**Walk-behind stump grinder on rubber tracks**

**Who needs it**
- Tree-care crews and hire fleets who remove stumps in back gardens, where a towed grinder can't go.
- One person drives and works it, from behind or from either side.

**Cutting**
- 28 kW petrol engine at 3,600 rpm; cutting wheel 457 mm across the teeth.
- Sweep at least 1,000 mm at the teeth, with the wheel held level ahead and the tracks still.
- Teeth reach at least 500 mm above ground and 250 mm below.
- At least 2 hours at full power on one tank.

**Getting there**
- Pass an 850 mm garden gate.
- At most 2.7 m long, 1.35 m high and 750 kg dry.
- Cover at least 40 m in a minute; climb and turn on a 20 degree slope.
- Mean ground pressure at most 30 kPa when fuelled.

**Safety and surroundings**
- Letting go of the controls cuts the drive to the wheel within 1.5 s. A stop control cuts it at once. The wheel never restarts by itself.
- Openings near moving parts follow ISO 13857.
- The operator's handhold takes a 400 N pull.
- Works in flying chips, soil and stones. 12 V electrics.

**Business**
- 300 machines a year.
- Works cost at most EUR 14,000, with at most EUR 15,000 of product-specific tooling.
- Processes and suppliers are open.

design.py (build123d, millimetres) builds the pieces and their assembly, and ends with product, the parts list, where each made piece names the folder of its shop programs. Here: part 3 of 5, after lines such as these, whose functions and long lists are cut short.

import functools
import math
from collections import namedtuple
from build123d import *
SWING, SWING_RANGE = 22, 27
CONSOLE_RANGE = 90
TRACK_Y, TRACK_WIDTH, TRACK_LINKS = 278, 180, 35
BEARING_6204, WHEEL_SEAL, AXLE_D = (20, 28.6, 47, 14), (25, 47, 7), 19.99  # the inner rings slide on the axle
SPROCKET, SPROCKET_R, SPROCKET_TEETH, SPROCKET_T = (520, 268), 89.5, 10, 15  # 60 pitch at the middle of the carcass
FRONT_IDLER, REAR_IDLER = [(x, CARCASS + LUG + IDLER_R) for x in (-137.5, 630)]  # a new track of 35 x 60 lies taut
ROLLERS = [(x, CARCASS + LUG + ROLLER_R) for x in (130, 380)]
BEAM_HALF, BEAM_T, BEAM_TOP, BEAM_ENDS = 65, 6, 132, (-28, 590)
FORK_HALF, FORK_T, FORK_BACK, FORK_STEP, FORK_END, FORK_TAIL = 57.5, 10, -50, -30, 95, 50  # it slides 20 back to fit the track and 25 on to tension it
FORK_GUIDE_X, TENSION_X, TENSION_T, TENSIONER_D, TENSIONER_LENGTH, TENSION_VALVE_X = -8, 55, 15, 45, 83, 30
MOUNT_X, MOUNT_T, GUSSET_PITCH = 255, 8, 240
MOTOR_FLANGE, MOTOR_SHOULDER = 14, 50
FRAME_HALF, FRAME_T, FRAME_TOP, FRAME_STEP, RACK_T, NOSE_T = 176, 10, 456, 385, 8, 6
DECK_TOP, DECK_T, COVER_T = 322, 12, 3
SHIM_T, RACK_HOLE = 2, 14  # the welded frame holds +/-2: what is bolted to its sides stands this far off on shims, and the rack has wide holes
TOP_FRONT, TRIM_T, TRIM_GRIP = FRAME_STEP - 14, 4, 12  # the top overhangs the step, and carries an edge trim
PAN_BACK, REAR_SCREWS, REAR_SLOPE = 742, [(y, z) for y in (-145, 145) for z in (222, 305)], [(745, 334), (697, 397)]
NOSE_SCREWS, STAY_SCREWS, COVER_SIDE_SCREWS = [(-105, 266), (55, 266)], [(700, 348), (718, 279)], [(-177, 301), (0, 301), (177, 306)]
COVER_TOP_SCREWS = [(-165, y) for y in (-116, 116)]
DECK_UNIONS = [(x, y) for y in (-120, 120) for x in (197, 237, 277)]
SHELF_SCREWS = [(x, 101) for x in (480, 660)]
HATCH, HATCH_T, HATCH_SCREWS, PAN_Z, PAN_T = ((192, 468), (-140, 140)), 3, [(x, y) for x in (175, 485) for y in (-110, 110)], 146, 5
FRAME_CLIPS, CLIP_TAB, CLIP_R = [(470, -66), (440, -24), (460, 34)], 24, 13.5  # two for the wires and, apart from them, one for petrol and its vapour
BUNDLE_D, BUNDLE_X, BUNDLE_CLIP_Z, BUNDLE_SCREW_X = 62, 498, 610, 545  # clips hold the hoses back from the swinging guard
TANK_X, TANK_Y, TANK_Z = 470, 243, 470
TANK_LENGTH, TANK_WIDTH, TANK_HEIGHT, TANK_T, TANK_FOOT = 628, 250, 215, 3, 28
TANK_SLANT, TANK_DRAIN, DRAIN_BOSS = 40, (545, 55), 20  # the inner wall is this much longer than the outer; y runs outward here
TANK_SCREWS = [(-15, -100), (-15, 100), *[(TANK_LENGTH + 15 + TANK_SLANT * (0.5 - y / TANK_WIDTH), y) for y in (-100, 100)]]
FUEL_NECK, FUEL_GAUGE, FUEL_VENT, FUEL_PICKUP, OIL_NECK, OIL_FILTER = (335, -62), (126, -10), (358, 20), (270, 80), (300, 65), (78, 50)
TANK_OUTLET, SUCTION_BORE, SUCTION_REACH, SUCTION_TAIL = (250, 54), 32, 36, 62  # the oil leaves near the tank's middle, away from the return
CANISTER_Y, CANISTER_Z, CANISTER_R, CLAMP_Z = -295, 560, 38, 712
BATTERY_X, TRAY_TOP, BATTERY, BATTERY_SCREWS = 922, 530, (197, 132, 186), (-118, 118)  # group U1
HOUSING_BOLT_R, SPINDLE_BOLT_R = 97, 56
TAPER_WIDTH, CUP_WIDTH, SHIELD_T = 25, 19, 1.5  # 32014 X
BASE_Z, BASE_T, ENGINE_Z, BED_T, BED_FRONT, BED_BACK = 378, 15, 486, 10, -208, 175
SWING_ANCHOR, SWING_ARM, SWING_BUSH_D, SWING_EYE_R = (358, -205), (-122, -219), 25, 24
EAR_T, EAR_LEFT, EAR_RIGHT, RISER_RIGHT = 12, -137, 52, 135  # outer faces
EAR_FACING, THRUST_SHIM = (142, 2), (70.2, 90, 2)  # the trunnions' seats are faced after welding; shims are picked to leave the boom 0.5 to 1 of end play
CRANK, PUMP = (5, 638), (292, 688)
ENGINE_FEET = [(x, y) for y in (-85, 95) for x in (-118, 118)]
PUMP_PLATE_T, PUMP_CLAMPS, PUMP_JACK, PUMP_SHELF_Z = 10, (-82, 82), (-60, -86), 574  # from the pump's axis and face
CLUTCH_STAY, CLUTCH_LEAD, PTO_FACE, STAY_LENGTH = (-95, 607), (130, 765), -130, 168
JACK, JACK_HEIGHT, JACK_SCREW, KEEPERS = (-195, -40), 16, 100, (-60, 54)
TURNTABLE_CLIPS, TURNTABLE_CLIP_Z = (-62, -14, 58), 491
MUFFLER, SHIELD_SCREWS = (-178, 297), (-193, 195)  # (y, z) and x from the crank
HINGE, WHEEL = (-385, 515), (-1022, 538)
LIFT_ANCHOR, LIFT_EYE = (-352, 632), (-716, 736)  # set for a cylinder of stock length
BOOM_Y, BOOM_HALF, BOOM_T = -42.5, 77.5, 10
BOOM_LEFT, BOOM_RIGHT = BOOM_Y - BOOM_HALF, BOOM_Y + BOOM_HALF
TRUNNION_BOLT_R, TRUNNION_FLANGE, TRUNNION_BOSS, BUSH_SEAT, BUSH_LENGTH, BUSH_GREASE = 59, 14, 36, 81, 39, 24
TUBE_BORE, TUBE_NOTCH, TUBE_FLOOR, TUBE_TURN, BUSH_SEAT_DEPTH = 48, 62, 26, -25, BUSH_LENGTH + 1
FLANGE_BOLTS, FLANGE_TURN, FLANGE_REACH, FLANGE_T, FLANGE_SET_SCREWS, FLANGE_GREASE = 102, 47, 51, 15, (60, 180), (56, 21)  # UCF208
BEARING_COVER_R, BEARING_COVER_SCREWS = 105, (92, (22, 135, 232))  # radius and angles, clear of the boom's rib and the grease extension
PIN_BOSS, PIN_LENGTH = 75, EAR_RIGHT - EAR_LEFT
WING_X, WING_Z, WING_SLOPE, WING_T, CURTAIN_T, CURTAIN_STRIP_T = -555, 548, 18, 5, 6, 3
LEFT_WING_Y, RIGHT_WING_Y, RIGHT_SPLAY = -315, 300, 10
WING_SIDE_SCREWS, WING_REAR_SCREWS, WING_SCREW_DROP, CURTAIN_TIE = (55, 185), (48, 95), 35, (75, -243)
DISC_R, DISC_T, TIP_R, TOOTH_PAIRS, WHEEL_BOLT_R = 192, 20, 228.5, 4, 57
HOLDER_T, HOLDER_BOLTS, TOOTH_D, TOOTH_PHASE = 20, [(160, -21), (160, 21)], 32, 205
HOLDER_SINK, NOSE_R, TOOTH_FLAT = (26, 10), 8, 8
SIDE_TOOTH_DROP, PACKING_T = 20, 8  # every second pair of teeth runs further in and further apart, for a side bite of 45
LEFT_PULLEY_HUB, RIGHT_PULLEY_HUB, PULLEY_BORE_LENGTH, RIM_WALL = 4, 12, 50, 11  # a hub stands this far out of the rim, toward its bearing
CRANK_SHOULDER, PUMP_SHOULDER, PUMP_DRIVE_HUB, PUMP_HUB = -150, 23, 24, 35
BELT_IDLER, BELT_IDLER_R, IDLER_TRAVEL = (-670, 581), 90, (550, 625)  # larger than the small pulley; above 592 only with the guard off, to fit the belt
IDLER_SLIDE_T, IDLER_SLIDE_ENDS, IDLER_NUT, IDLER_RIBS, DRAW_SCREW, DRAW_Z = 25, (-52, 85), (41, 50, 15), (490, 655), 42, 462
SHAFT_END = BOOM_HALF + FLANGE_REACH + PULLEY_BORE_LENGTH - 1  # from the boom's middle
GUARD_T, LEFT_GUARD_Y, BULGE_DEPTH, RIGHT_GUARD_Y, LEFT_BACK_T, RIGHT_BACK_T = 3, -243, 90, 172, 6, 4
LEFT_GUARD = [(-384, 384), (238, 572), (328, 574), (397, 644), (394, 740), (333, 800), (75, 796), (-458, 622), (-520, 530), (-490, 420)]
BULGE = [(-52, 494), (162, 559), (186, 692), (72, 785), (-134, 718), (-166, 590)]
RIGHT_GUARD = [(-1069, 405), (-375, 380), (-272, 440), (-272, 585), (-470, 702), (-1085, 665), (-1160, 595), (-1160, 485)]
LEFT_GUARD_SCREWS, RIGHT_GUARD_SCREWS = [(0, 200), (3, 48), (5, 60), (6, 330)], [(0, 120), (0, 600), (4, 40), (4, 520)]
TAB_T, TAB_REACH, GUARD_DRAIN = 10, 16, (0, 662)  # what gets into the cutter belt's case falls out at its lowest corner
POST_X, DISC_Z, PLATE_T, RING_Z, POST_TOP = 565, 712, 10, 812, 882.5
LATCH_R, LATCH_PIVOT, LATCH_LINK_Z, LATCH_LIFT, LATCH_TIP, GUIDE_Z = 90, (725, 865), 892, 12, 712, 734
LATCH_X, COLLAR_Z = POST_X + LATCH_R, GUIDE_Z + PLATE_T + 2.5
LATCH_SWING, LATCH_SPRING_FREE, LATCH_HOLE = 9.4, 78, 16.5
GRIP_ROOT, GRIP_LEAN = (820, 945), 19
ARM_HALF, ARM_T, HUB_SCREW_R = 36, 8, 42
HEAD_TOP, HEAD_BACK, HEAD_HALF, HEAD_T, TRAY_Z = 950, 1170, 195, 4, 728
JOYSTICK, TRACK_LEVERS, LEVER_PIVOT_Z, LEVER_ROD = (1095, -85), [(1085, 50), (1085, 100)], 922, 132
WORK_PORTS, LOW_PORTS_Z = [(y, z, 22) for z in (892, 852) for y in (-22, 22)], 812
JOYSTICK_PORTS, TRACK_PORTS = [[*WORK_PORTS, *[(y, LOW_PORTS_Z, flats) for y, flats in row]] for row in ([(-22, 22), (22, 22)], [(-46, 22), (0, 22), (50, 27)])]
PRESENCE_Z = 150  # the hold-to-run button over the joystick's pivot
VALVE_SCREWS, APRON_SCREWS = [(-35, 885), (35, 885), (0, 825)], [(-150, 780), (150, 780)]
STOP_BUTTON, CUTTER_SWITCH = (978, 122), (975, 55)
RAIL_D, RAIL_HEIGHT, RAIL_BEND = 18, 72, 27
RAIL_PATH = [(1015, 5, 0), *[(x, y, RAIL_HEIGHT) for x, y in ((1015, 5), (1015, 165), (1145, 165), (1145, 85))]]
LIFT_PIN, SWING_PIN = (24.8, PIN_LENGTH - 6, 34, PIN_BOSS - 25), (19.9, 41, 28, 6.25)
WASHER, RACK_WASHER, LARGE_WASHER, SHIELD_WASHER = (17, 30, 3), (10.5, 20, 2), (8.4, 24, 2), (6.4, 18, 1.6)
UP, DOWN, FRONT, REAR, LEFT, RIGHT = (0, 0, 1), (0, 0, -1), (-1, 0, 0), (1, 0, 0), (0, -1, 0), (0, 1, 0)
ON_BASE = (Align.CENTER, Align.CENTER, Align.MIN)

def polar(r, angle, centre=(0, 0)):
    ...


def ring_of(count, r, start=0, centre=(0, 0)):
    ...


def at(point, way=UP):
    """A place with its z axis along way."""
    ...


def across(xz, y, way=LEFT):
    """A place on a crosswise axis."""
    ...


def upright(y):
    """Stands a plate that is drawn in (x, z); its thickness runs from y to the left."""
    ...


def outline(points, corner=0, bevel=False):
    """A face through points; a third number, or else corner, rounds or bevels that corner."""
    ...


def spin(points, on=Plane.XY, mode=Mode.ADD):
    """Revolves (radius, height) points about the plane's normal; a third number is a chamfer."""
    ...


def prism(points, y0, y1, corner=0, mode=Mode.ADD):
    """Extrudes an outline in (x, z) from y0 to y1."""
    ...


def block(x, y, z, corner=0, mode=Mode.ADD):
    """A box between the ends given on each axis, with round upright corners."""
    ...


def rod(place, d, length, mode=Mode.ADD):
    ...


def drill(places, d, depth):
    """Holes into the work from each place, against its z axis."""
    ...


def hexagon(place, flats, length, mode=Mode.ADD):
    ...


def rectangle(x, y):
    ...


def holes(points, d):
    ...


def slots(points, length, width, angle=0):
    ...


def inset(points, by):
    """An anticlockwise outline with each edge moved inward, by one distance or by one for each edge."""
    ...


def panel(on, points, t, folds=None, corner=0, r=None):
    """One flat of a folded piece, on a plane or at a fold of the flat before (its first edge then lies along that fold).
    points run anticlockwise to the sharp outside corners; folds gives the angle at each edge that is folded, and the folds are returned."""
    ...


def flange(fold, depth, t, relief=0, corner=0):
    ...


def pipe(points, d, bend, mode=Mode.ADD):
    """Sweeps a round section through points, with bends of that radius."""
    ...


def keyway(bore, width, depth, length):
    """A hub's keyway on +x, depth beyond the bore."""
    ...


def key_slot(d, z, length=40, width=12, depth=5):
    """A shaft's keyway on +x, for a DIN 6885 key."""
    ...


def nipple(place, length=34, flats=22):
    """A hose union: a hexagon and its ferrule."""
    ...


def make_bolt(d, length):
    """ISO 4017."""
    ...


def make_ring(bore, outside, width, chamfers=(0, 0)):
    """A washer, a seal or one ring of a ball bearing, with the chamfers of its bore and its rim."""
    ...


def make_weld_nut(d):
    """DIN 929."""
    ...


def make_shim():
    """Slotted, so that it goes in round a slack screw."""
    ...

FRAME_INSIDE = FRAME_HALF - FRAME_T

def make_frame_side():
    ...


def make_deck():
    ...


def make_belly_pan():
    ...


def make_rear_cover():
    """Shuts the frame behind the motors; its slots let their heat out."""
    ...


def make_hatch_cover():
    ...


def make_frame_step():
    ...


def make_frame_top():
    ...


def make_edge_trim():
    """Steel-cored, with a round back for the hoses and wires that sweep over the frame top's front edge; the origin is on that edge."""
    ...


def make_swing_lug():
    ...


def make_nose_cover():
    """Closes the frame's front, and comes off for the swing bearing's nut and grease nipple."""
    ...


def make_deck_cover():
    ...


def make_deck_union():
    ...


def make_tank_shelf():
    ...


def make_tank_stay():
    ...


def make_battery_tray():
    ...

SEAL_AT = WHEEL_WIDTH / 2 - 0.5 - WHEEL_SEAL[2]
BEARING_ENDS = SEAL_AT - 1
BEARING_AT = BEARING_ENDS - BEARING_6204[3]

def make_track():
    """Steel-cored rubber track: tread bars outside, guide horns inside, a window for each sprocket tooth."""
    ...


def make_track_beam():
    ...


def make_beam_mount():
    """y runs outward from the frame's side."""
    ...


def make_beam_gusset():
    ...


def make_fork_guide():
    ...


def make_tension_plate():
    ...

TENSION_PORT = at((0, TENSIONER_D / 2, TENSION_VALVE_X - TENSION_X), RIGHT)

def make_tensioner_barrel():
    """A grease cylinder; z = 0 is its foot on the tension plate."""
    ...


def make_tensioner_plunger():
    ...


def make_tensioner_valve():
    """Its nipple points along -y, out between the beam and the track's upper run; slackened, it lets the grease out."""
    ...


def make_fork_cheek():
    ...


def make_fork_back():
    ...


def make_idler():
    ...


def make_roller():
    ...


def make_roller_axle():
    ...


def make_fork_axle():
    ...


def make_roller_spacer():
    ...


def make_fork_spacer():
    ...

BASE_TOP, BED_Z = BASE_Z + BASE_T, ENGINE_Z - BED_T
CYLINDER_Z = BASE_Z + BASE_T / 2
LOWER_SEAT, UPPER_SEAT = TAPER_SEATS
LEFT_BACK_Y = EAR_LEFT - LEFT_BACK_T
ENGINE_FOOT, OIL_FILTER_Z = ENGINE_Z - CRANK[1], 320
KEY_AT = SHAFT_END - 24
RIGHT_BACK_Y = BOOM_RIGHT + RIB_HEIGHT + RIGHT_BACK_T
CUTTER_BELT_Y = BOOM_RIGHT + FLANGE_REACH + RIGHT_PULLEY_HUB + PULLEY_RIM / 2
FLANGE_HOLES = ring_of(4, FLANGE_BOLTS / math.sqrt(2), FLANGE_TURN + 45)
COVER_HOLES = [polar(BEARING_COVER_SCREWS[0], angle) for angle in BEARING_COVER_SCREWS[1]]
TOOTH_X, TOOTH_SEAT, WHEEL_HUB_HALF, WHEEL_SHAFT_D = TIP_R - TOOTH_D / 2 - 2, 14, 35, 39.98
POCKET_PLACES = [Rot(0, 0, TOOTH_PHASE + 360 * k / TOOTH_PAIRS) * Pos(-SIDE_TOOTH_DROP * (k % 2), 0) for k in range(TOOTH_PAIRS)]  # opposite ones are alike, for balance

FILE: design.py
def make_pivot_bush():
    seat = BUSH_SEAT / 2 + 0.04
    groove = [(r, BUSH_GREASE + z) for r, z in ((seat, -3), (39, -3), (39, 3), (seat, 3))]  # leads the grease round to its hole
    with BuildPart() as p:
        spin([(35, -1.5, 0.5), (44.5, -1.5), (44.5, 0), (seat, 0), *groove, (seat, BUSH_LENGTH, 0.8), (35, BUSH_LENGTH, 0.5)])
        drill([at((0, 40, BUSH_GREASE), RIGHT)], 4, 7)
    return p.part


FLANGE_PORT = at((*polar(FLANGE_GREASE[0], FLANGE_TURN), FLANGE_GREASE[1]), (*polar(1, FLANGE_TURN), 0))


def make_flange_housing():
    with BuildPart() as p:
        with BuildSketch():
            RectangleRounded(130, 130, 16, rotation=FLANGE_TURN)
            holes(FLANGE_HOLES, 16)
        extrude(amount=FLANGE_T)
        spin([(0, FLANGE_T), (54, FLANGE_T), (50, 36, 2), (0, 36)])
        spin([(0, 0), (32, 0), (32, 10), (40.05, 10), (40.05, 32), (32, 32), (32, 36), (0, 36)], mode=Mode.SUBTRACT)
        rod(FLANGE_PORT * Pos(0, 0, -8), 11, 8)
        drill([FLANGE_PORT], 6, 8)
    return p.part


SET_SCREW_PLACES = [at((*polar(28, angle), FLANGE_REACH - 8), (*polar(1, angle), 0)) for angle in FLANGE_SET_SCREWS]


def make_flange_insert():
    with BuildPart() as p:
        spin([(20, 2), (27, 2), (27, 10.1), (40, 10.1), (40, 31.9), (27, 31.9), (27, FLANGE_REACH), (20, FLANGE_REACH)])
        drill(SET_SCREW_PLACES, 8, 9)
    return p.part


def make_wheel_shaft():
    """Hub, spacer, right bearing and pulley are clamped against the collar; the left bearing finds its own place."""
    r, short = WHEEL_SHAFT_D / 2, -BOOM_HALF - FLANGE_REACH
    with BuildPart() as p:
        spin([(0, short), (r, short, 1), (r, 2 - BOOM_HALF), (25, 2 - BOOM_HALF, 0.5), (25, -WHEEL_HUB_HALF, 0.5), (r, -WHEEL_HUB_HALF), (r, SHAFT_END, 1), (6, SHAFT_END), (6, SHAFT_END - 32), (0, SHAFT_END - 32)])
        for z in (0, KEY_AT):
            key_slot(40, z)
    return p.part


def make_wheel_hub():
    face = WHEEL_HUB_HALF + DISC_T / 2
    with BuildPart() as p:
        spin([(20, 0, 1), (34.98, 0, 1), (34.98, face), (75, face, 1), (75, face + 15, 1), (35, face + 15), (35, 2 * WHEEL_HUB_HALF, 1), (20, 2 * WHEEL_HUB_HALF, 1)])
        keyway(40, 12, 3.3, 2 * WHEEL_HUB_HALF)
        drill([at((*h, face + 15)) for h in ring_of(6, WHEEL_BOLT_R)], 12, 15)
    return p.part


def make_wheel_spacer():
    with BuildPart() as p:
        spin([(20.25, 0), (25, 0, 0.5), (25, BOOM_HALF + 2 - WHEEL_HUB_HALF, 0.5), (20.25, BOOM_HALF + 2 - WHEEL_HUB_HALF)])
    return p.part


def make_cutter_disc():
    with BuildPart() as p:
        with BuildSketch():
            Circle(DISC_R)
            holes([(0, 0)], 70)
            holes(ring_of(6, WHEEL_BOLT_R), 13.5)
            holes([(pocket * Pos(*bolt)).position for pocket in POCKET_PLACES for bolt in HOLDER_BOLTS], 17)
        extrude(amount=DISC_T)
        chamfer([edge for edge in p.edges().filter_by(GeomType.CIRCLE) if edge.radius == 35], 1)
    return p.part


def holder_outline():
    """The origin is on the wheel's axis. A ledge beside the seat meets one of the tooth's flats, and keeps it from turning."""
    (x, y), nose, ledge = HOLDER_BOLTS[1], TOOTH_X + 11, TOOTH_X - TOOTH_FLAT - 0.4
    return outline([(x - 18, -y - 18, 17), (x + 18, -y - 18, 17), (x + 32, -TOOTH_SEAT, 8), (nose, -TOOTH_SEAT), (nose, TOOTH_SEAT), (ledge, TOOTH_SEAT, 0.5), (ledge, TOOTH_SEAT + 4),
                    (x + 34, TOOTH_SEAT + 4, 6), (x + 18, y + 18, 17), (x - 18, y + 18, 17)])


def tooth_holder(bolt_hole, sunk):
    with BuildPart() as p:
        with BuildSketch():
            add(holder_outline())
            holes(HOLDER_BOLTS, bolt_hole)
        extrude(amount=HOLDER_T)
        fillet(p.edges().filter_by(Axis.Y).group_by(Axis.X)[-1], NOSE_R)  # the nose runs 4 inside the groove that its tooth cuts
        drill([at((TOOTH_X, TOOTH_SEAT, HOLDER_T / 2), RIGHT)], 10.2, 2 * TOOTH_SEAT)
        if sunk:
            drill([Pos(*bolt, HOLDER_T) for bolt in HOLDER_BOLTS], *HOLDER_SINK)
    return p.part


def make_plain_holder():
    return tooth_holder(17, sunk=True)


def make_tapped_holder():
    return tooth_holder(16, sunk=False)


def make_holder_packing():
    x, y = HOLDER_BOLTS[1]
    with BuildPart() as p:
        with BuildSketch():
            add(outline(rectangle((x - 18, x + 18), (-y - 18, y + 18)), 17))
            holes(HOLDER_BOLTS, 17)
        extrude(amount=PACKING_T)
    return p.part


def make_tooth():
    """A dished carbide tip, bevelled to its edge, on a steel head with an M10 shank; three flats give it three positions."""
    with BuildPart() as p:
        spin([(0, -42), (5, -42, 0.6), (5, 0), (11, 0), (TOOTH_D / 2, 16), (10, 12.5), (0, 12.5)])
        with PolarLocations(TOOTH_FLAT + 5, 3, 60):
            Box(10, 30, 5, align=ON_BASE, mode=Mode.SUBTRACT)
    return p.part


# ---------------------------------------------------------------- belt guards: the outer face is at y = 0
LEFT_GUARD_DEPTH, RIGHT_GUARD_DEPTH = LEFT_BACK_Y - LEFT_GUARD_Y - 1, RIGHT_GUARD_Y - RIGHT_BACK_Y - 1
STRIP_EDGE, STRIP_ENDS = 1, (-23, 85.5)


def rim_places(points, screws, y):
    """Places on a guard's rim, with z outward."""
    places = []
    for edge, distance in screws:
        a, b = (Vector(c[0], y, c[1]) for c in (points[edge], points[(edge + 1) % len(points)]))
        way = (b - a).normalized()
        places.append(Location(Plane(a + way * distance, x_dir=RIGHT, z_dir=(way.Z, 0, -way.X))))
    return places


def tray(points, depth, open_edges=()):
    """A face with a flange at each edge; the welds that close its corners are left out"""
    folds = panel(Plane.XZ, points, GUARD_T, {k: 90 for k in range(len(points)) if k not in open_edges})
    for fold in folds.values():
        flange(fold, depth, GUARD_T, relief=0.4)
    return folds


def make_left_guard():
    with BuildPart() as p:
        tray(LEFT_GUARD, LEFT_GUARD_DEPTH, open_edges=[STRIP_EDGE])
        prism(inset(BULGE, 9), -GUARD_T, 0, 10, Mode.SUBTRACT)
        drill(rim_places(LEFT_GUARD, LEFT_GUARD_SCREWS, TAB_REACH - 1 - LEFT_GUARD_DEPTH), 9, GUARD_T)
        mirror(about=Plane.XZ, mode=Mode.REPLACE)
    return p.part


def make_guard_strip():
    """Closes the left guard's rim at its hollow corner, where the flat has no metal for a flange."""
    length, (start, end) = LEFT_GUARD_DEPTH - GUARD_T, STRIP_ENDS
    with BuildPart() as p:
        with BuildSketch():
            add(outline([(0, start), (length, start), (length, end), (0, end, 4.5)], bevel=True))
        extrude(amount=-GUARD_T)
    return p.part


def make_clutch_cover():
    slope = math.degrees(math.atan2(CRANK[1] - HINGE[1], CRANK[0] - HINGE[0]))
    with BuildPart() as p:
        folds = tray(BULGE, BULGE_DEPTH)
        with BuildSketch(Plane.XZ):
            for k in range(-4, 6):  # louvres in a hexagon
                with Locations(polar(16 * (k - 0.5), slope + 90, (CRANK[0] + 3, CRANK[1] - 6))):
                    SlotOverall(216 - 21 * abs(k - 0.5), 6, rotation=slope)
        extrude(amount=GUARD_T, mode=Mode.SUBTRACT)
        with BuildSketch(folds[1].plane):
            with Locations(*[((folds[1].start + folds[1].end) / 2, y) for y in (24, 41, 58, 75)]):
                SlotOverall(100, 6)
        extrude(amount=GUARD_T, mode=Mode.SUBTRACT)
        mirror(about=Plane.XZ, mode=Mode.REPLACE)
    return p.part


def make_right_guard():
    with BuildPart() as p:
        tray(RIGHT_GUARD, RIGHT_GUARD_DEPTH)
        drill(rim_places(RIGHT_GUARD, RIGHT_GUARD_SCREWS, TAB_REACH - 1 - RIGHT_GUARD_DEPTH), 9, GUARD_T)
        with BuildSketch(*rim_places(RIGHT_GUARD, [GUARD_DRAIN], -RIGHT_GUARD_DEPTH / 2)):
            SlotOverall(70, 7)  # too narrow for a finger, to ISO 13857
        extrude(amount=-GUARD_T, mode=Mode.SUBTRACT)
    return p.part


def make_right_back_plate():
    with BuildPart() as p:
        with BuildSketch():
            add(outline(RIGHT_GUARD, 8))
            holes([HINGE], 146)
            holes([(WHEEL[0] + x, WHEEL[1] + z) for x, z in COVER_HOLES], 9)
            with Locations(WHEEL):
                RectangleRounded(138, 138, 16, rotation=FLANGE_TURN, mode=Mode.SUBTRACT)
            slots([(BELT_IDLER[0], sum(IDLER_TRAVEL) / 2)], IDLER_TRAVEL[1] - IDLER_TRAVEL[0] + 13, 13, 90)  # slackens and tensions the second belt
        extrude(amount=RIGHT_BACK_T)
    return p.part


def make_bearing_cover():
    """Shuts the back plate's window round the boss of the wheel's bearing; its wide holes let it centre itself there."""
    with BuildPart() as p:
        with BuildSketch():
            Circle(BEARING_COVER_R)
            holes([(0, 0)], 104)
            holes(COVER_HOLES, 10)
        extrude(amount=COVER_T)
    return p.part


# ---------------------------------------------------------------- chip curtains: drawn for the left side, from the bracket's outer rear corner
WING_RISE = math.tan(math.radians(WING_SLOPE))


def side_plane(splay, out=0):
    """The upright plane along a bracket's side, out beyond it: x runs forward, y up and z inward."""
    forward = Vector(*polar(1, 180 - splay))
    inward = forward.cross(Vector(UP))
    return Plane(-inward * out, x_dir=forward, z_dir=inward)


def side_screws(splay, out=0):
    return [side_plane(splay, out).location * Pos(s, s * WING_RISE - WING_SCREW_DROP) * Rot(180, 0, 0) for s in WING_SIDE_SCREWS]


def rear_screws(out=0):
    return [at((out, y, -WING_SCREW_DROP), REAR) for y in WING_REAR_SCREWS]


def wing(width, inner, outer, splay):
    top = Plane((0, 0, 0), x_dir=(-1, 0, WING_RISE), z_dir=(-WING_RISE, 0, -1))
    side = math.degrees(math.acos(top.z_dir.dot(side_plane(splay).z_dir)))
    shift = outer * math.cos(math.radians(WING_SLOPE)) * math.tan(math.radians(splay))
    folds = panel(top, [(0, 0), (outer, shift), (inner, width), (0, width)], WING_T, {0: side, 3: 90 - WING_SLOPE})
    for fold in folds.values():
        flange(fold, 52, WING_T, relief=1, corner=6)
    drill(side_screws(splay) + rear_screws(), 9, WING_T)


def make_left_wing():
    with BuildPart() as p:
        wing(BOOM_LEFT - LEFT_WING_Y, 262, 235, 0)
    return p.part


def make_right_wing():
    with BuildPart() as p:
        wing(RIGHT_WING_Y - RIGHT_GUARD_Y, 305, 270, RIGHT_SPLAY)
        mirror(about=Plane.XZ, mode=Mode.REPLACE)
    return p.part


def make_side_curtain():
    with BuildPart() as p:
        with BuildSketch():
            add(outline([(26, 0), (26, -220), (190, -385), (410, -372), (252, 74)], 10))
            holes([(s, s * WING_RISE - WING_SCREW_DROP) for s in WING_SIDE_SCREWS], 9)
        extrude(amount=CURTAIN_T)
    return p.part


def make_curtain_strip():
    """Presses the side curtain to its bracket; the origin is on its rear screw."""
    pitch = (WING_SIDE_SCREWS[1] - WING_SIDE_SCREWS[0]) / math.cos(math.radians(WING_SLOPE))
    with BuildPart() as p:
        with BuildSketch():
            add(outline(rectangle((-20, pitch + 55), (-12.5, 12.5)), 3))
            holes([(0, 0), (pitch, 0)], 9)
        extrude(amount=CURTAIN_STRIP_T)
    return p.part


def corner_curtain(splay, spare_holes=()):
    """Hangs outside the side and rear curtains, and wraps round the corner between them."""
    out, drop = 2 * CURTAIN_T, 420
    side = side_plane(splay, out + CURTAIN_STRIP_T)
    lead = (side.origin.X - out) / side.x_dir.X  # from the sharp outer corner to the bracket's
    tip = side.from_local_coords((-lead, 0, 0))
    shape = [(-lead, -8), (-lead, -drop), (130, -drop), (460, -412), (425, -340), (150, -120), (88, 18), (30, -8)]
    folds = panel(side, shape, CURTAIN_T, {0: 90 + splay}, 10, r=20)
    tail = [(-drop, tip.Y), (-8, tip.Y), (-8, 72), (-190, 76), (-330, 135), (-drop, 118)]
    panel(folds[0], [(z + drop, y - tip.Y) for z, y in tail], CURTAIN_T, corner=10)
    drill([side_screws(splay, out + CURTAIN_STRIP_T)[0], rear_screws(out)[0], at((out, *CURTAIN_TIE), REAR), *[side.location * at((*h, 0), DOWN) for h in spare_holes]], 9, CURTAIN_T)


def make_left_corner_curtain():
    with BuildPart() as p:
        corner_curtain(0)
    return p.part


def make_right_corner_curtain():
    with BuildPart() as p:
        corner_curtain(RIGHT_SPLAY, [(150, -225)])
        mirror(about=Plane.XZ, mode=Mode.REPLACE)
    return p.part


def make_rear_curtain():
    left, right = LEFT_WING_Y + 18, RIGHT_WING_Y - 18
    with BuildPart() as p:
        with BuildSketch():
            add(outline([(left, -415), (right, -415), (right, -8), (RIGHT_GUARD_Y + 5, -8), (RIGHT_GUARD_Y + 5, -172), (BOOM_RIGHT + 20, -172), (BOOM_RIGHT + 20, -54),
                         (BOOM_LEFT - 5, -54), (BOOM_LEFT - 5, -8), (left, -8)], 8))
            for y, z in [CURTAIN_TIE, *[(y, -WING_SCREW_DROP) for y in WING_REAR_SCREWS]]:
                holes([(LEFT_WING_Y + y, z), (RIGHT_WING_Y - y, z)], 9)
        extrude(amount=CURTAIN_T)
    return p.part


# ---------------------------------------------------------------- console
HUB_FOOT, HUB_TOP, RING_TOP = DISC_Z + 2 * PLATE_T + 2, POST_TOP - 2.5, RING_Z + PLATE_T
ARM_INSIDE, VALVE_X, TRACK_VALVE_Y = ARM_HALF - ARM_T, HEAD_BACK - HEAD_T, (TRACK_LEVERS[0][1] + TRACK_LEVERS[1][1]) / 2
GRIP = Plane((GRIP_ROOT[0], -10, GRIP_ROOT[1]), x_dir=RIGHT, z_dir=(-math.sin(math.radians(GRIP_LEAN)), 0, math.cos(math.radians(GRIP_LEAN))))


def make_pedestal():
    with BuildPart() as p:
        with BuildSketch():
            RectangleRounded(80, 80, 8)
            RectangleRounded(72, 72, 4, mode=Mode.SUBTRACT)
        extrude(amount=DISC_Z - FRAME_TOP)
        drill([at((BUNDLE_SCREW_X - POST_X, 40, BUNDLE_CLIP_Z - FRAME_TOP), RIGHT)], 9, 80)
    return p.part


def make_latch_disc():
    with BuildPart() as p:
        with BuildSketch():
            Circle(112)
            add(outline([(-120, -120), (-28, -120), (-28, -62), (-47, -45), (-47, 45), (-28, 62), (-28, 120), (-120, 120)]), mode=Mode.SUBTRACT)  # clears the hoses
            holes([(0, 0)], 35.4)
            with PolarLocations(LATCH_R, 5, -CONSOLE_RANGE, 2 * CONSOLE_RANGE, endpoint=True):
                SlotOverall(19, LATCH_HOLE, mode=Mode.SUBTRACT)  # longer outward, for the arm's welding tolerance
        extrude(amount=PLATE_T)
    return p.part


def make_console_stop():
    """Stands on the latch disc beyond its last hole, in the way of the lifted pin."""
    with BuildPart() as p:
        with BuildSketch():
            add(outline(rectangle((-14, 0), (-13, 13)), 2))
        extrude(amount=PLATE_T)
    return p.part


def make_post():
    top = POST_TOP - DISC_Z
    with BuildPart() as p:
        spin([(0, 0), (17.5, 0, 1), (17.5, PLATE_T), (25, PLATE_T), (25, 2 * PLATE_T), (17.46, 2 * PLATE_T), (17.46, top, 1), (6, top), (6, top - 32), (0, top - 32)])
    return p.part


def make_console_hub():
    top, seat = HUB_TOP - HUB_FOOT, RING_TOP - HUB_FOOT
    with BuildPart() as p:
        spin([(21, 0, 0.5), (28, 0, 1), (28, seat), (55, seat, 0.5), (55, seat + 10, 1), (30, seat + 10), (30, top, 1), (21, top, 0.5)])
        drill([at((*h, seat + 10)) for h in ring_of(4, HUB_SCREW_R, 45)], 11, 10)
    return p.part


def make_console_bush():
    with BuildPart() as p:
        spin([(17.5, -2, 0.5), (26, -2), (26, 0), (21.025, 0), (21.025, 30, 0.8), (17.5, 30, 0.5)])
    return p.part


def make_arm_ring():
    with BuildPart() as p:
        with BuildSketch():
            Circle(85)
            add(outline(rectangle((0, 135), (-ARM_INSIDE, ARM_INSIDE))))
            holes([(0, 0)], 56.5)
            holes(ring_of(4, HUB_SCREW_R, 45), 10)
            holes([(LATCH_R, 0)], 12.4)
        extrude(amount=PLATE_T)
    return p.part


def make_arm_side():
    under = HEAD_TOP - HEAD_T
    with BuildPart() as p:
        with BuildSketch():
            add(outline([(622, RING_TOP), (646, RING_TOP), (646, GUIDE_Z), (699, GUIDE_Z, 10), (752, 826, 30), (900, 878, 30), (990, 920, 10), (990, under), (877, under), (819, 902, 30), (645, 868, 15)]))
            holes([LATCH_PIVOT], 12)
        extrude(amount=ARM_T)
    return p.part


def make_latch_guide():
    with BuildPart() as p:
        with BuildSketch():
            add(outline(rectangle((-22, 38), (-ARM_INSIDE, ARM_INSIDE))))
            holes([(0, 0)], LATCH_HOLE)
        extrude(amount=PLATE_T)
    return p.part


def make_latch_pin():
    shoulder, top = RING_Z - LATCH_LIFT - LATCH_TIP, LATCH_LINK_Z + 10 - LATCH_TIP
    with BuildPart() as p:
        spin([(0, 0), (8, 0, 2), (8, shoulder), (6, shoulder), (6, top, 1), (0, top)])
        drill([at((8, 0, COLLAR_Z - LATCH_TIP), REAR), at((0, -8, LATCH_LINK_Z - LATCH_TIP), LEFT)], 5, 16)
    return p.part


def make_latch_spring():
    with BuildPart() as p:
        with BuildSketch():
            Circle(12)
            holes([(0, 0)], 20)
        extrude(amount=RING_Z - COLLAR_Z - 2.5 - WASHER[2])
    return p.part


def make_latch_lever():
    x, z = LATCH_PIVOT
    blade = [GRIP.from_local_coords((0, *c)) for c in ((-11, 0), (-11, 100), (11, 100), (11, 0))]
    with BuildPart() as p:
        with BuildSketch():
            add(outline([(LATCH_X - 22, LATCH_LINK_Z - 12), (x - 24, LATCH_LINK_Z - 12, 6), (x - 20, z - 20, 15), (x + 20, z - 20, 15), (822, LATCH_LINK_Z - 4, 20), *[(v.X, v.Z, 0) for v in blade], (788, LATCH_LINK_Z + 14, 20), (LATCH_X - 22, LATCH_LINK_Z + 12)], 8))
            add(outline([(676, RING_TOP, 2), (690, RING_TOP, 2), (694, LATCH_LINK_Z), (672, LATCH_LINK_Z)]))  # toe that rests on the ring
            holes([LATCH_PIVOT], 22.3)
            slots([(LATCH_X - 3, LATCH_LINK_Z)], 18, 5.3)
        extrude(amount=6)
    return p.part


def make_lever_boss():
    with BuildPart() as p:
        spin([(6, 0.5 - ARM_INSIDE), (11, 0.5 - ARM_INSIDE, 0.5), (11, ARM_INSIDE - 0.5, 0.5), (6, ARM_INSIDE - 0.5)])
    return p.part


def make_latch_grip():
    with BuildPart() as p:
        block((-6, 6), (-14, 14), (2, 110), 5)
        fillet(p.edges().group_by(Axis.Z)[-1], 4)
        block((-2.75, 2.75), (-10.6, 10.6), (2, 100), mode=Mode.SUBTRACT)  # stretches over the blade
    return p.part


def make_console_head():
    nose, shoulder = (877, 62), 968
    plan = [(nose[0], -nose[1]), (shoulder, -HEAD_HALF), (HEAD_BACK, -HEAD_HALF), (HEAD_BACK, HEAD_HALF), (shoulder, HEAD_HALF), nose]
    with BuildPart() as p:
        folds = panel(Plane((0, 0, HEAD_TOP), x_dir=REAR, z_dir=DOWN), plan, HEAD_T, dict.fromkeys(range(5), 90))
        for edge, first, last in ((0, 42, 24), (1, 80, 22), (2, 185, 185), (3, 22, 80), (4, 24, 42)):
            start, end = folds[edge].start + 0.5, folds[edge].end - 0.5
            panel(folds[edge], [(start, 0), (end, 0), (end, last), (start, first)], HEAD_T, corner=3)
        with BuildSketch(Plane.XY.offset(HEAD_TOP - HEAD_T)):
            with Locations(JOYSTICK):
                RectangleRounded(96, 92, 8)
            with Locations(*TRACK_LEVERS):
                SlotOverall(36, 14)
            with Locations(STOP_BUTTON):
                Circle(11.25)
            with Locations(CUTTER_SWITCH):
                Circle(6.25)
        extrude(amount=HEAD_T, mode=Mode.SUBTRACT)
        drill([at((HEAD_BACK, y, z), REAR) for y, z in APRON_SCREWS + [(middle + y, z) for middle in (JOYSTICK[1], TRACK_VALVE_Y) for y, z in VALVE_SCREWS]], 9, HEAD_T)
    return p.part


def make_apron():
    """Guards the valves from below."""
    t, half = 3, HEAD_HALF + 3
    with BuildPart() as p:
        folds = panel(Plane.XY.offset(TRAY_Z), rectangle((1090, HEAD_BACK + t), (-half, half)), t, dict.fromkeys(range(3), 90))
        for edge, depth in ((0, 36), (1, 66), (2, 36)):
            flange(folds[edge], depth, t, relief=0.5, corner=6)
        drill([at((HEAD_BACK + t, y, z), REAR) for y, z in APRON_SCREWS], 9, t)
    return p.part


def make_grab_rail():
    with BuildPart() as p:
        pipe(RAIL_PATH, RAIL_D, RAIL_BEND)
    return p.part


def make_rail_post():
    with BuildPart() as p:
        Cylinder(7, RAIL_HEIGHT - RAIL_D / 2, align=ON_BASE)
    return p.part


def valve_body(half, ports):
    """A two-spool valve; the origin is on the face that bears on the console's back."""
    block((-104, 0), (-half, half), (LOW_PORTS_Z - 17, 905), 6)
    for y in (-25, 25):
        rod(at((-75, y, 762)), 34, 36)  # centring springs
    for y, z, flats in ports:
        nipple(at((-104, y, z), FRONT), 44, flats)
    for z in (830, 870):  # relief valves
        for side in (-1, 1):
            hexagon(at((-55, side * half, z), (0, side, 0)), 24, 9)
    drill([at((0, y, z), REAR) for y, z in VALVE_SCREWS], 8, 18)


def make_joystick_valve():
    x = JOYSTICK[0] - VALVE_X
    with BuildPart() as p:
        valve_body(48, JOYSTICK_PORTS)
        block((x - 33, x + 33), (-33, 33), (905, LEVER_PIVOT_Z + 7), 6)
        with Locations((x, 0, LEVER_PIVOT_Z)):
            Sphere(14.05, mode=Mode.SUBTRACT)
        block((-105, x + 5), (-3, 3), (893, LEVER_PIVOT_Z - 10), mode=Mode.SUBTRACT)  # for the hold-to-run button's lead
    return p.part


def make_joystick_boot():
    with BuildPart() as p:
        for k, (half, inner) in enumerate(((44, 39), (44, 39), (44, 39), (44, 38), (42, 36), (37, 31))):
            block((-half, half), (-half, half), (9 * k, 9 * k + 5), 14)
            block((-inner, inner), (-inner, inner), (9 * k + 5, 9 * k + 9), 12)
        rod(Pos(), 52, 54, Mode.SUBTRACT)
        block((-38, 38), (-38, 38), (-10, 0), 11)  # cuff that grips the valve's gimbal
        block((-33, 33), (-33, 33), (-10, 0), 6, Mode.SUBTRACT)
    return p.part


PRESENCE = at((0, 8, PRESENCE_Z), RIGHT)


def make_joystick():
    with BuildPart() as p:
        Sphere(14)
        spin([(0, 0), (6, 0), (6, 70), (28, 70), (24, 76), (6, 80), (6, 112), (0, 112)])
        revolve(Rot(90, 0, 0) * outline([(0, 112), (12, 112, 2), (27, 182, 16), (0, 182)]), Axis.Z)
        spin([(0, -15), (3, -15), (3, 116), (8.5, 130), (8.5, PRESENCE_Z + 8), (0, PRESENCE_Z + 8)], mode=Mode.SUBTRACT)  # the lead runs down the stick
        rod(PRESENCE * Pos(0, 0, -4), 19, 25, Mode.SUBTRACT)
    return p.part


def make_presence_switch():
    """The hand that holds the joystick keeps this button down."""
    with BuildPart() as p:
        spin([(0, -4), (9.5, -4), (9.5, 15), (8, 15), (8, 18, 1.5), (0, 18)])
    return p.part


def make_track_valve():
    x = TRACK_LEVERS[0][0] - VALVE_X
    with BuildPart() as p:
        valve_body(68, TRACK_PORTS)
        block((x - 16, x + 16), (-46, 46), (905, LEVER_PIVOT_Z + 12), 3)
        for _, y in TRACK_LEVERS:
            block((x - 17, x + 17), (y - TRACK_VALVE_Y - 10.2, y - TRACK_VALVE_Y + 10.2), (906, LEVER_PIVOT_Z + 13), mode=Mode.SUBTRACT)
        drill([at((x, 46, LEVER_PIVOT_Z), RIGHT)], 10.1, 92)
    return p.part


def make_lever_hub():
    with BuildPart() as p:
        rod(at((0, -10, 0), RIGHT), 28, 20)
        rod(at((0, -20, 0), RIGHT), 10, 40)
        rod(Pos(), 18, 22)
        drill([at((0, 0, 22))], 10, 16)
    return p.part


def make_lever_rod():
    with BuildPart() as p:  # M10 at both ends, set in thread lock
        spin([(0, 0), (5, 0, 0.5), (5, LEVER_ROD, 0.5), (0, LEVER_ROD)])
    return p.part


def make_lever_knob():
    with BuildPart() as p:
        spin([(5, 0), (8, 0), (13, 32), (14, 42), (10, 50), (0, 52), (0, 20), (5, 20)])
    return p.part


def make_stop_button():
    with BuildPart() as p:  # 22 mm panel mount
        spin([(0, -20), (11, -20), (11, 0), (15, 0), (15, 12), (12, 12), (12, 18), (20, 20), (21, 30), (16, 35), (0, 36)])
    return p.part


def make_contact_block():
    with BuildPart() as p:
        block((-17, 17), (-17, 17), (-58, 0), 3)
        drill([Pos()], 22, 18)
    return p.part


def make_cutter_switch():
    with BuildPart() as p:
        block((-15, 15), (-9, 9), (-28, 0), 2)
        spin([(0, 0), (6, 0), (6, 17), (2, 17), (3.2, 34), (2, 37), (0, 37)])
    return p.part


# ---------------------------------------------------------------- places; of a pair, the left one comes first
SIDES = (-1, 1)
SWUNG = Rot(0, 0, -SWING)
ENGINE = SWUNG * Pos(CRANK[0], 0, CRANK[1])
ON_DECK = Pos(0, 0, DECK_TOP)
TANKS = FUEL_TANK, OIL_TANK = [Pos(TANK_X, side * TANK_Y, TANK_Z) for side in SIDES]
FUEL_TOP, OIL_TOP = [tank * Pos(0, 0, TANK_HEIGHT) for tank in TANKS]
WINGS = [SWUNG * Pos(WING_X, y, WING_Z) for y in (LEFT_WING_Y, RIGHT_WING_Y)]
COPIES = {}


def copies(name, part, *places):
    COPIES[name] = places
    return [place * part for place in places]


def up(places, *heights):
    """Each place moved along its own axis, to each height."""
    return [place * Pos(0, 0, height) for place in places for height in heights]


def pattern(places, points, height=0):
    return [place * Pos(*point, height) for place in places for point in points]


def swung(*places):
    return [SWUNG * place for place in places]


def both_walls(outside, t):
    return [upright(t - outside), upright(outside)]

def both_ends(points, half, middle=0):
    """Places on crosswise axes, looking out to either side."""
    return [across(point, middle + side * half, (0, side, 0)) for point in points for side in SIDES]


def mirrored(place):
    plane = Plane(place)
    return Location(Plane(*[(v.X, -v.Y, v.Z) for v in (plane.origin, plane.x_dir, plane.z_dir)]))


def cylinder_ends(a, b, pin):
    return [Location(Plane(p, x_dir=pin, z_dir=q - p)) for p, q in ((a, b), (b, a))]


def behind(places, depth):
    """The far side of what each place stands on, looking the other way."""
    return [place * at((0, 0, -depth), DOWN) for place in places]


def cross_pins(places, pin):
    return [place * at((0, -20, -pin[3]), RIGHT) for place in places]


def on_wings(places_for):
    return [*[WINGS[0] * place for place in places_for(0)], *[WINGS[1] * mirrored(place) for place in places_for(RIGHT_SPLAY)]]


def shims(points, half):
    """Beside both frame sides, with their slots upward."""
    return [across(point, side * half + (side > 0) * SHIM_T) for point in points for side in SIDES]


BEAMS = [Pos(0, side * TRACK_Y, 0) for side in SIDES]
MOUNTS = [Pos(MOUNT_X, side * FRAME_HALF, 0) * Rot(0, 0, 90 - 90 * side) for side in SIDES]
FORKS = [beam * Pos(FRONT_IDLER[0], 0, FRONT_IDLER[1]) for beam in BEAMS]
TENSIONERS = [beam * at((TENSION_X, 0, FRONT_IDLER[1]), REAR) for beam in BEAMS]
WHEEL_BEARINGS = [beam * place for beam in BEAMS for place in both_ends([FRONT_IDLER, REAR_IDLER, *ROLLERS], BEARING_AT)]
RACK_PLACES = [*[Pos(x, side * y, FRAME_TOP + RACK_T) for x, y in SHELF_SCREWS for side in SIDES], *both_ends(STAY_SCREWS, FRAME_HALF + SHIM_T + RACK_T)]
REAR_PLACES = [at((PAN_BACK + COVER_T, *h), REAR) for h in REAR_SCREWS]
MOTORS = both_ends([SPROCKET], FRAME_HALF)
HUBS = up(MOTORS, MOTOR_SHOULDER)
TANK_FEET = [tank * Pos(x, side * y) for side, tank in zip(SIDES, TANKS) for x, y in TANK_SCREWS]
DRAINS = [tank * at((TANK_DRAIN[0], side * TANK_DRAIN[1], -6), DOWN) for side, tank in zip(SIDES, TANKS)]
NECKS = [FUEL_TOP * Pos(*FUEL_NECK), OIL_TOP * Pos(*OIL_NECK)]
OUTLETS = [FUEL_TOP * Pos(*FUEL_PICKUP), OIL_TANK * across(TANK_OUTLET, -TANK_WIDTH / 2)]
CLAMP = at((TANK_X, CANISTER_Y, CLAMP_Z), REAR)
CLIPS = [*[Pos(x, y, FRAME_TOP) * Rot(0, 0, 180 * (y < 0)) for x, y in FRAME_CLIPS],
         *[SWUNG * at((BED_BACK + BED_T, y, TURNTABLE_CLIP_Z), REAR) * Rot(0, 0, 90) for y in TURNTABLE_CLIPS]]
BUNDLE_CLIPS = [at((BUNDLE_X, side * 40, BUNDLE_CLIP_Z), (0, side, 0)) * Rot(0, 0, 90) for side in SIDES]
ON_TRAY = Pos(BATTERY_X, 0, TRAY_TOP)
TAPERS = [ON_DECK * Pos(0, 0, UPPER_SEAT), ON_DECK * at((0, 0, LOWER_SEAT + TAPER_WIDTH), DOWN)]
SPINDLE_BOLTS = pattern([SWUNG], ring_of(6, SPINDLE_BOLT_R), BASE_TOP)
SWING_ENDS = cylinder_ends(Vector(*SWING_ANCHOR, CYLINDER_Z), (SWUNG * Pos(*SWING_ARM, CYLINDER_Z)).position, UP)
SWING_PINS = [end * at((SWING_PIN[1] / 2, 0, 0), REAR) * Rot(0, 0, 90) for end in SWING_ENDS]
LIFT_ENDS = swung(*cylinder_ends(*[Vector(x, BOOM_Y, z) for x, z in (LIFT_ANCHOR, LIFT_EYE)], LEFT))
LIFT_PINS = swung(across(LIFT_ANCHOR, EAR_LEFT), across(LIFT_EYE, EAR_LEFT))
JACK_BLOCK = SWUNG * at((*JACK, ENGINE_Z + JACK_HEIGHT), REAR)
PUMP_JACK_BLOCK = SWUNG * at((PUMP[0] + PUMP_JACK[0], EAR_LEFT + PUMP_PLATE_T + JACK_HEIGHT, PUMP[1] + PUMP_JACK[1]), REAR) * Rot(0, 0, -90)
JACK_NUTS = [*behind([JACK_BLOCK], 0), *up([PUMP_JACK_BLOCK], BASE_T)]
JACK_SCREWS = [*up(JACK_NUTS[:1], JACK[0] - CRANK[0] + 140 + JACK_SCREW), *up([PUMP_JACK_BLOCK], BED_BACK + BED_T + JACK_SCREW - PUMP[0] - PUMP_JACK[0])]
ON_CRANK, ON_PUMP = swung(across(CRANK, CRANK_SHOULDER), across(PUMP, EAR_LEFT + PUMP_PLATE_T))
ENGINE_SCREWS, PUMP_CLAMP_SCREWS = pattern([ENGINE], ENGINE_FEET, ENGINE_FOOT + 20), pattern([ON_PUMP], [(0, y) for y in PUMP_CLAMPS], PUMP_PLATE_T + LEFT_BACK_T)
SHIELD_PLACES = [ENGINE * across((x, MUFFLER[1]), MUFFLER[0] - 70) for x in SHIELD_SCREWS]
CLUTCH = ON_CRANK * Pos(0, 0, PUMP_DRIVE_HUB)
TRUNNIONS = swung(*both_ends([HINGE], PIN_LENGTH / 2 - EAR_FACING[1], BOOM_Y))
PIVOT_TUBE, STAY = swung(across(HINGE, BOOM_Y) * Rot(0, 0, TUBE_TURN), across(CLUTCH_STAY, PTO_FACE))
PIVOTS = swung(*both_ends([HINGE], -BOOM_HALF - 1, BOOM_Y))[::-1]
JACK_ENDS, WHEEL_ENDS = [swung(*both_ends([axis], BOOM_HALF + FLANGE_REACH, BOOM_Y)) for axis in (HINGE, WHEEL)]
JACKSHAFT, WHEEL_SHAFT = swung(across(HINGE, BOOM_Y, RIGHT), across(WHEEL, BOOM_Y, RIGHT))
SHAFT_WASHERS = [*up([*JACK_ENDS, WHEEL_ENDS[1]], PULLEY_BORE_LENGTH), Pos(POST_X, 0, POST_TOP)]
FLANGES = swung(across(WHEEL, BOOM_LEFT), across(WHEEL, BOOM_RIGHT, RIGHT) * Rot(0, 0, -2 * FLANGE_TURN))
BEARING_COVER = SWUNG * across(WHEEL, RIGHT_BACK_Y + COVER_T)
BEARING_COVER_PLACES = behind(pattern([BEARING_COVER], COVER_HOLES), 0)
DISC = SWUNG * across(WHEEL, BOOM_Y + DISC_T / 2)
POCKETS = [DISC * place for place in POCKET_PLACES]
PLAIN_HOLDERS = [pocket * Pos(0, 0, DISC_T + PACKING_T * (k % 2)) for k, pocket in enumerate(POCKETS)]
TAPPED_HOLDERS = [pocket * Pos(0, 0, -HOLDER_T - PACKING_T * (k % 2)) for k, pocket in enumerate(POCKETS)]
TEETH = [holder * at((TOOTH_X, TOOTH_SEAT, HOLDER_T / 2), RIGHT) for holder in PLAIN_HOLDERS + TAPPED_HOLDERS]
IDLER = SWUNG * across(BELT_IDLER, CUTTER_BELT_Y, RIGHT)
IDLER_SLIDE = SWUNG * across(BELT_IDLER, RIGHT_BACK_Y, RIGHT)
DRAW_ANCHOR = SWUNG * Pos(BELT_IDLER[0] + DRAW_SCREW, RIGHT_BACK_Y + IDLER_SLIDE_T / 2, DRAW_Z)
SWING_EYES = [(Pos(0, 0, BASE_Z), SWING_ANCHOR), (SWUNG * Pos(0, 0, BASE_Z), SWING_ARM)]
HATCH_PLACES = [at((*h, PAN_Z - HATCH_T), DOWN) for h in HATCH_SCREWS]
GUARD_SCREWS = swung(*rim_places(LEFT_GUARD, LEFT_GUARD_SCREWS, LEFT_BACK_Y - TAB_REACH), *rim_places(RIGHT_GUARD, RIGHT_GUARD_SCREWS, RIGHT_BACK_Y + TAB_REACH))
TABS = up(GUARD_SCREWS, -GUARD_T - 0.2 - TAB_T)
TWO_PLY, ONE_PLY = [on_wings(lambda splay: [side_screws(splay, plies * CURTAIN_T + CURTAIN_STRIP_T)[k], rear_screws(plies * CURTAIN_T)[k]]) for k, plies in enumerate((2, 1))]
CURTAIN_NUTS = behind(on_wings(lambda splay: side_screws(splay) + rear_screws()), WING_T)
TIES = on_wings(lambda _: [at((2 * CURTAIN_T, *CURTAIN_TIE), REAR)])
TIE_BACKS = behind(TIES, 2 * CURTAIN_T)
STRIPS = [side_screws(0, CURTAIN_T)[0] * Rot(0, 0, -WING_SLOPE), mirrored(side_screws(RIGHT_SPLAY, CURTAIN_T)[0] * Rot(0, 0, -WING_SLOPE))]
LEVERS = [Pos(*lever, LEVER_PIVOT_Z) for lever in TRACK_LEVERS]
HEAD_FACE = at((HEAD_BACK, 0, 0), REAR)

if __name__ == "__main__":
    assembly = Compound(children=[
        *copies("Frame side", make_frame_side(), *both_walls(FRAME_HALF, FRAME_T)),  # Frame side
        *copies("Deck", make_deck(), Pos(0, 0, DECK_TOP - DECK_T)),  # Deck
        *copies("Belly pan", make_belly_pan(), Pos()),  # Belly pan
        *copies("Hatch cover", make_hatch_cover(), Pos(0, 0, PAN_Z - HATCH_T)),  # Hatch cover
        *copies("Hatch nut", make_weld_nut(8), *behind(HATCH_PLACES, HATCH_T + PAN_T)),  # Hatch nut
        *copies("Hatch screw, thread lock", make_bolt(8, 16), *HATCH_PLACES),  # Hatch screw, thread lock
        *copies("Frame step", make_frame_step(), at((FRAME_STEP, 0, 0), REAR)),  # Frame step
        *copies("Frame top", make_frame_top(), Pos(0, 0, FRAME_TOP - FRAME_T)),  # Frame top
        *copies("Edge trim", make_edge_trim(), Pos(TOP_FRONT, 0, FRAME_TOP - FRAME_T / 2)),  # Edge trim
        *copies("Rear cover", make_rear_cover(), Pos()),  # Rear cover
        *copies("Rear cover nut", make_weld_nut(8), *behind(REAR_PLACES, COVER_T + PAN_T)),  # Rear cover nut
        *copies("Rear cover screw, thread lock", make_bolt(8, 16), *REAR_PLACES),  # Rear cover screw, thread lock
        *copies("Swing lug", make_swing_lug(), Pos(0, 0, BASE_Z)),  # Swing lug
        *copies("Pedestal", make_pedestal(), Pos(POST_X, 0, FRAME_TOP)),  # Pedestal
        *copies("Latch disc", make_latch_disc(), Pos(POST_X, 0, DISC_Z)),  # Latch disc
        *copies("Console stop", make_console_stop(), *[Pos(POST_X - LATCH_HOLE / 2, side * LATCH_R, DISC_Z + PLATE_T) for side in SIDES]),  # Console stop
        *copies("Post", make_post(), Pos(POST_X, 0, DISC_Z)),  # Post
        *copies("Nose cover", make_nose_cover(), Pos()),  # Nose cover
        *copies("Nose cover screw, thread lock", make_bolt(10, 30), *both_ends(NOSE_SCREWS, FRAME_HALF)),  # Nose cover screw, thread lock
        *copies("Nose cover nut", make_weld_nut(10), *behind(COPIES["Nose cover screw, thread lock"], FRAME_T + SHIM_T + NOSE_T)),  # Nose cover nut
        *copies("Deck cover", make_deck_cover(), Pos()),  # Deck cover
        *copies("Deck cover screw, thread lock", make_bolt(8, 16), *both_ends(COVER_SIDE_SCREWS, FRAME_HALF + SHIM_T + COVER_T), *pattern([ON_DECK], COVER_TOP_SCREWS, COVER_T)),  # Deck cover screw, thread lock
        *copies("Deck union", make_deck_union(), *pattern([ON_DECK], DECK_UNIONS)),  # Deck union
        *copies("Tank shelf", make_tank_shelf(), at((0, 0, FRAME_TOP + RACK_T), DOWN), Pos(0, 0, FRAME_TOP)),  # Tank shelf
        *copies("Tank stay", make_tank_stay(), *both_walls(FRAME_HALF + SHIM_T + RACK_T, RACK_T)),  # Tank stay
        *copies("Battery tray", make_battery_tray(), Pos(BATTERY_X, 0, 0)),  # Battery tray
        *copies("Battery tray nut", make_weld_nut(8), *behind(pattern([ON_TRAY], [(x, 0) for x in BATTERY_SCREWS]), 5)),  # Battery tray nut
        *copies("Rack washer", make_ring(*RACK_WASHER), *RACK_PLACES),  # Rack washer
        *copies("Rack screw, thread lock", make_bolt(10, 25), *up(RACK_PLACES, RACK_WASHER[2])),  # Rack screw, thread lock
        *copies("Shim", make_shim(), *shims(NOSE_SCREWS, FRAME_INSIDE - SHIM_T), *shims(COVER_SIDE_SCREWS + STAY_SCREWS, FRAME_HALF)),  # Shim

        *copies("Track", make_track(), *[beam * upright(0) for beam in BEAMS]),  # Track
        *copies("Track beam", make_track_beam(), *BEAMS),  # Track beam
        *copies("Beam mount", make_beam_mount(), *MOUNTS),  # Beam mount
        *copies("Beam gusset", make_beam_gusset(), *[mount * at(((end * GUSSET_PITCH - MOUNT_T) / 2, MOUNT_T, BEAM_TOP + MOUNT_T), REAR) for mount in MOUNTS for end in SIDES]),  # Beam gusset
        *copies("Tension plate", make_tension_plate(), *TENSIONERS),  # Tension plate
        *copies("Fork guide", make_fork_guide(), *up(TENSIONERS, FORK_GUIDE_X - TENSION_X)),  # Fork guide
        *copies("Tensioner barrel", make_tensioner_barrel(), *TENSIONERS),  # Tensioner barrel
        *copies("Tensioner plunger", make_tensioner_plunger(), *TENSIONERS),  # Tensioner plunger
        *copies("Tensioner valve", make_tensioner_valve(), *[Pos((place * TENSION_PORT).position) * Rot(0, 0, 90 + 90 * side) for side, place in zip(SIDES, TENSIONERS)]),  # Tensioner valve
        *copies("Tensioner screw, thread lock", make_bolt(10, 25), *[screw for place in TENSIONERS for screw in behind([place], TENSION_X - FORK_BACK + 10) + up([place], TENSION_T)]),  # Tensioner screw, thread lock
        *copies("Fork cheek", make_fork_cheek(), *[fork * wall for fork in FORKS for wall in both_walls(FORK_HALF, FORK_T)]),  # Fork cheek
        *copies("Fork back", make_fork_back(), *up(TENSIONERS, FORK_BACK - 10 - TENSION_X)),  # Fork back
        *copies("Idler", make_idler(), *[beam * across(axis, 0) for beam in BEAMS for axis in (FRONT_IDLER, REAR_IDLER)]),  # Idler
        *copies("Roller", make_roller(), *[beam * across(axis, 0) for beam in BEAMS for axis in ROLLERS]),  # Roller
        *copies("Fork axle", make_fork_axle(), *[beam * across(FRONT_IDLER, 0) for beam in BEAMS]),  # Fork axle
        *copies("Roller axle", make_roller_axle(), *[beam * across(axis, 0) for beam in BEAMS for axis in (REAR_IDLER, *ROLLERS)]),  # Roller axle
        *copies("Fork spacer", make_fork_spacer(), *[beam * place for beam in BEAMS for place in both_ends([FRONT_IDLER], BEARING_ENDS)]),  # Fork spacer
        *copies("Roller spacer", make_roller_spacer(), *[beam * place for beam in BEAMS for place in both_ends([REAR_IDLER, *ROLLERS], BEARING_ENDS)]),  # Roller spacer
        *copies("Wheel bearing inner ring", make_ring(BEARING_6204[0], BEARING_6204[1], BEARING_6204[3], (1, 0)), *WHEEL_BEARINGS),  # Wheel bearing inner ring
        *copies("Wheel bearing outer ring", make_ring(BEARING_6204[1] + 0.1, *BEARING_6204[2:], (0, 1)), *WHEEL_BEARINGS),  # Wheel bearing outer ring
        *copies("Wheel seal", make_ring(*WHEEL_SEAL, (0, 0.5)), *up(WHEEL_BEARINGS, SEAL_AT - BEARING_AT)),  # Wheel seal
        *copies("Axle screw, thread lock", make_bolt(10, 25), *[beam * place for beam in BEAMS for place in both_ends([FRONT_IDLER], FORK_HALF) + both_ends([REAR_IDLER, *ROLLERS], BEAM_HALF)]),  # Axle screw, thread lock
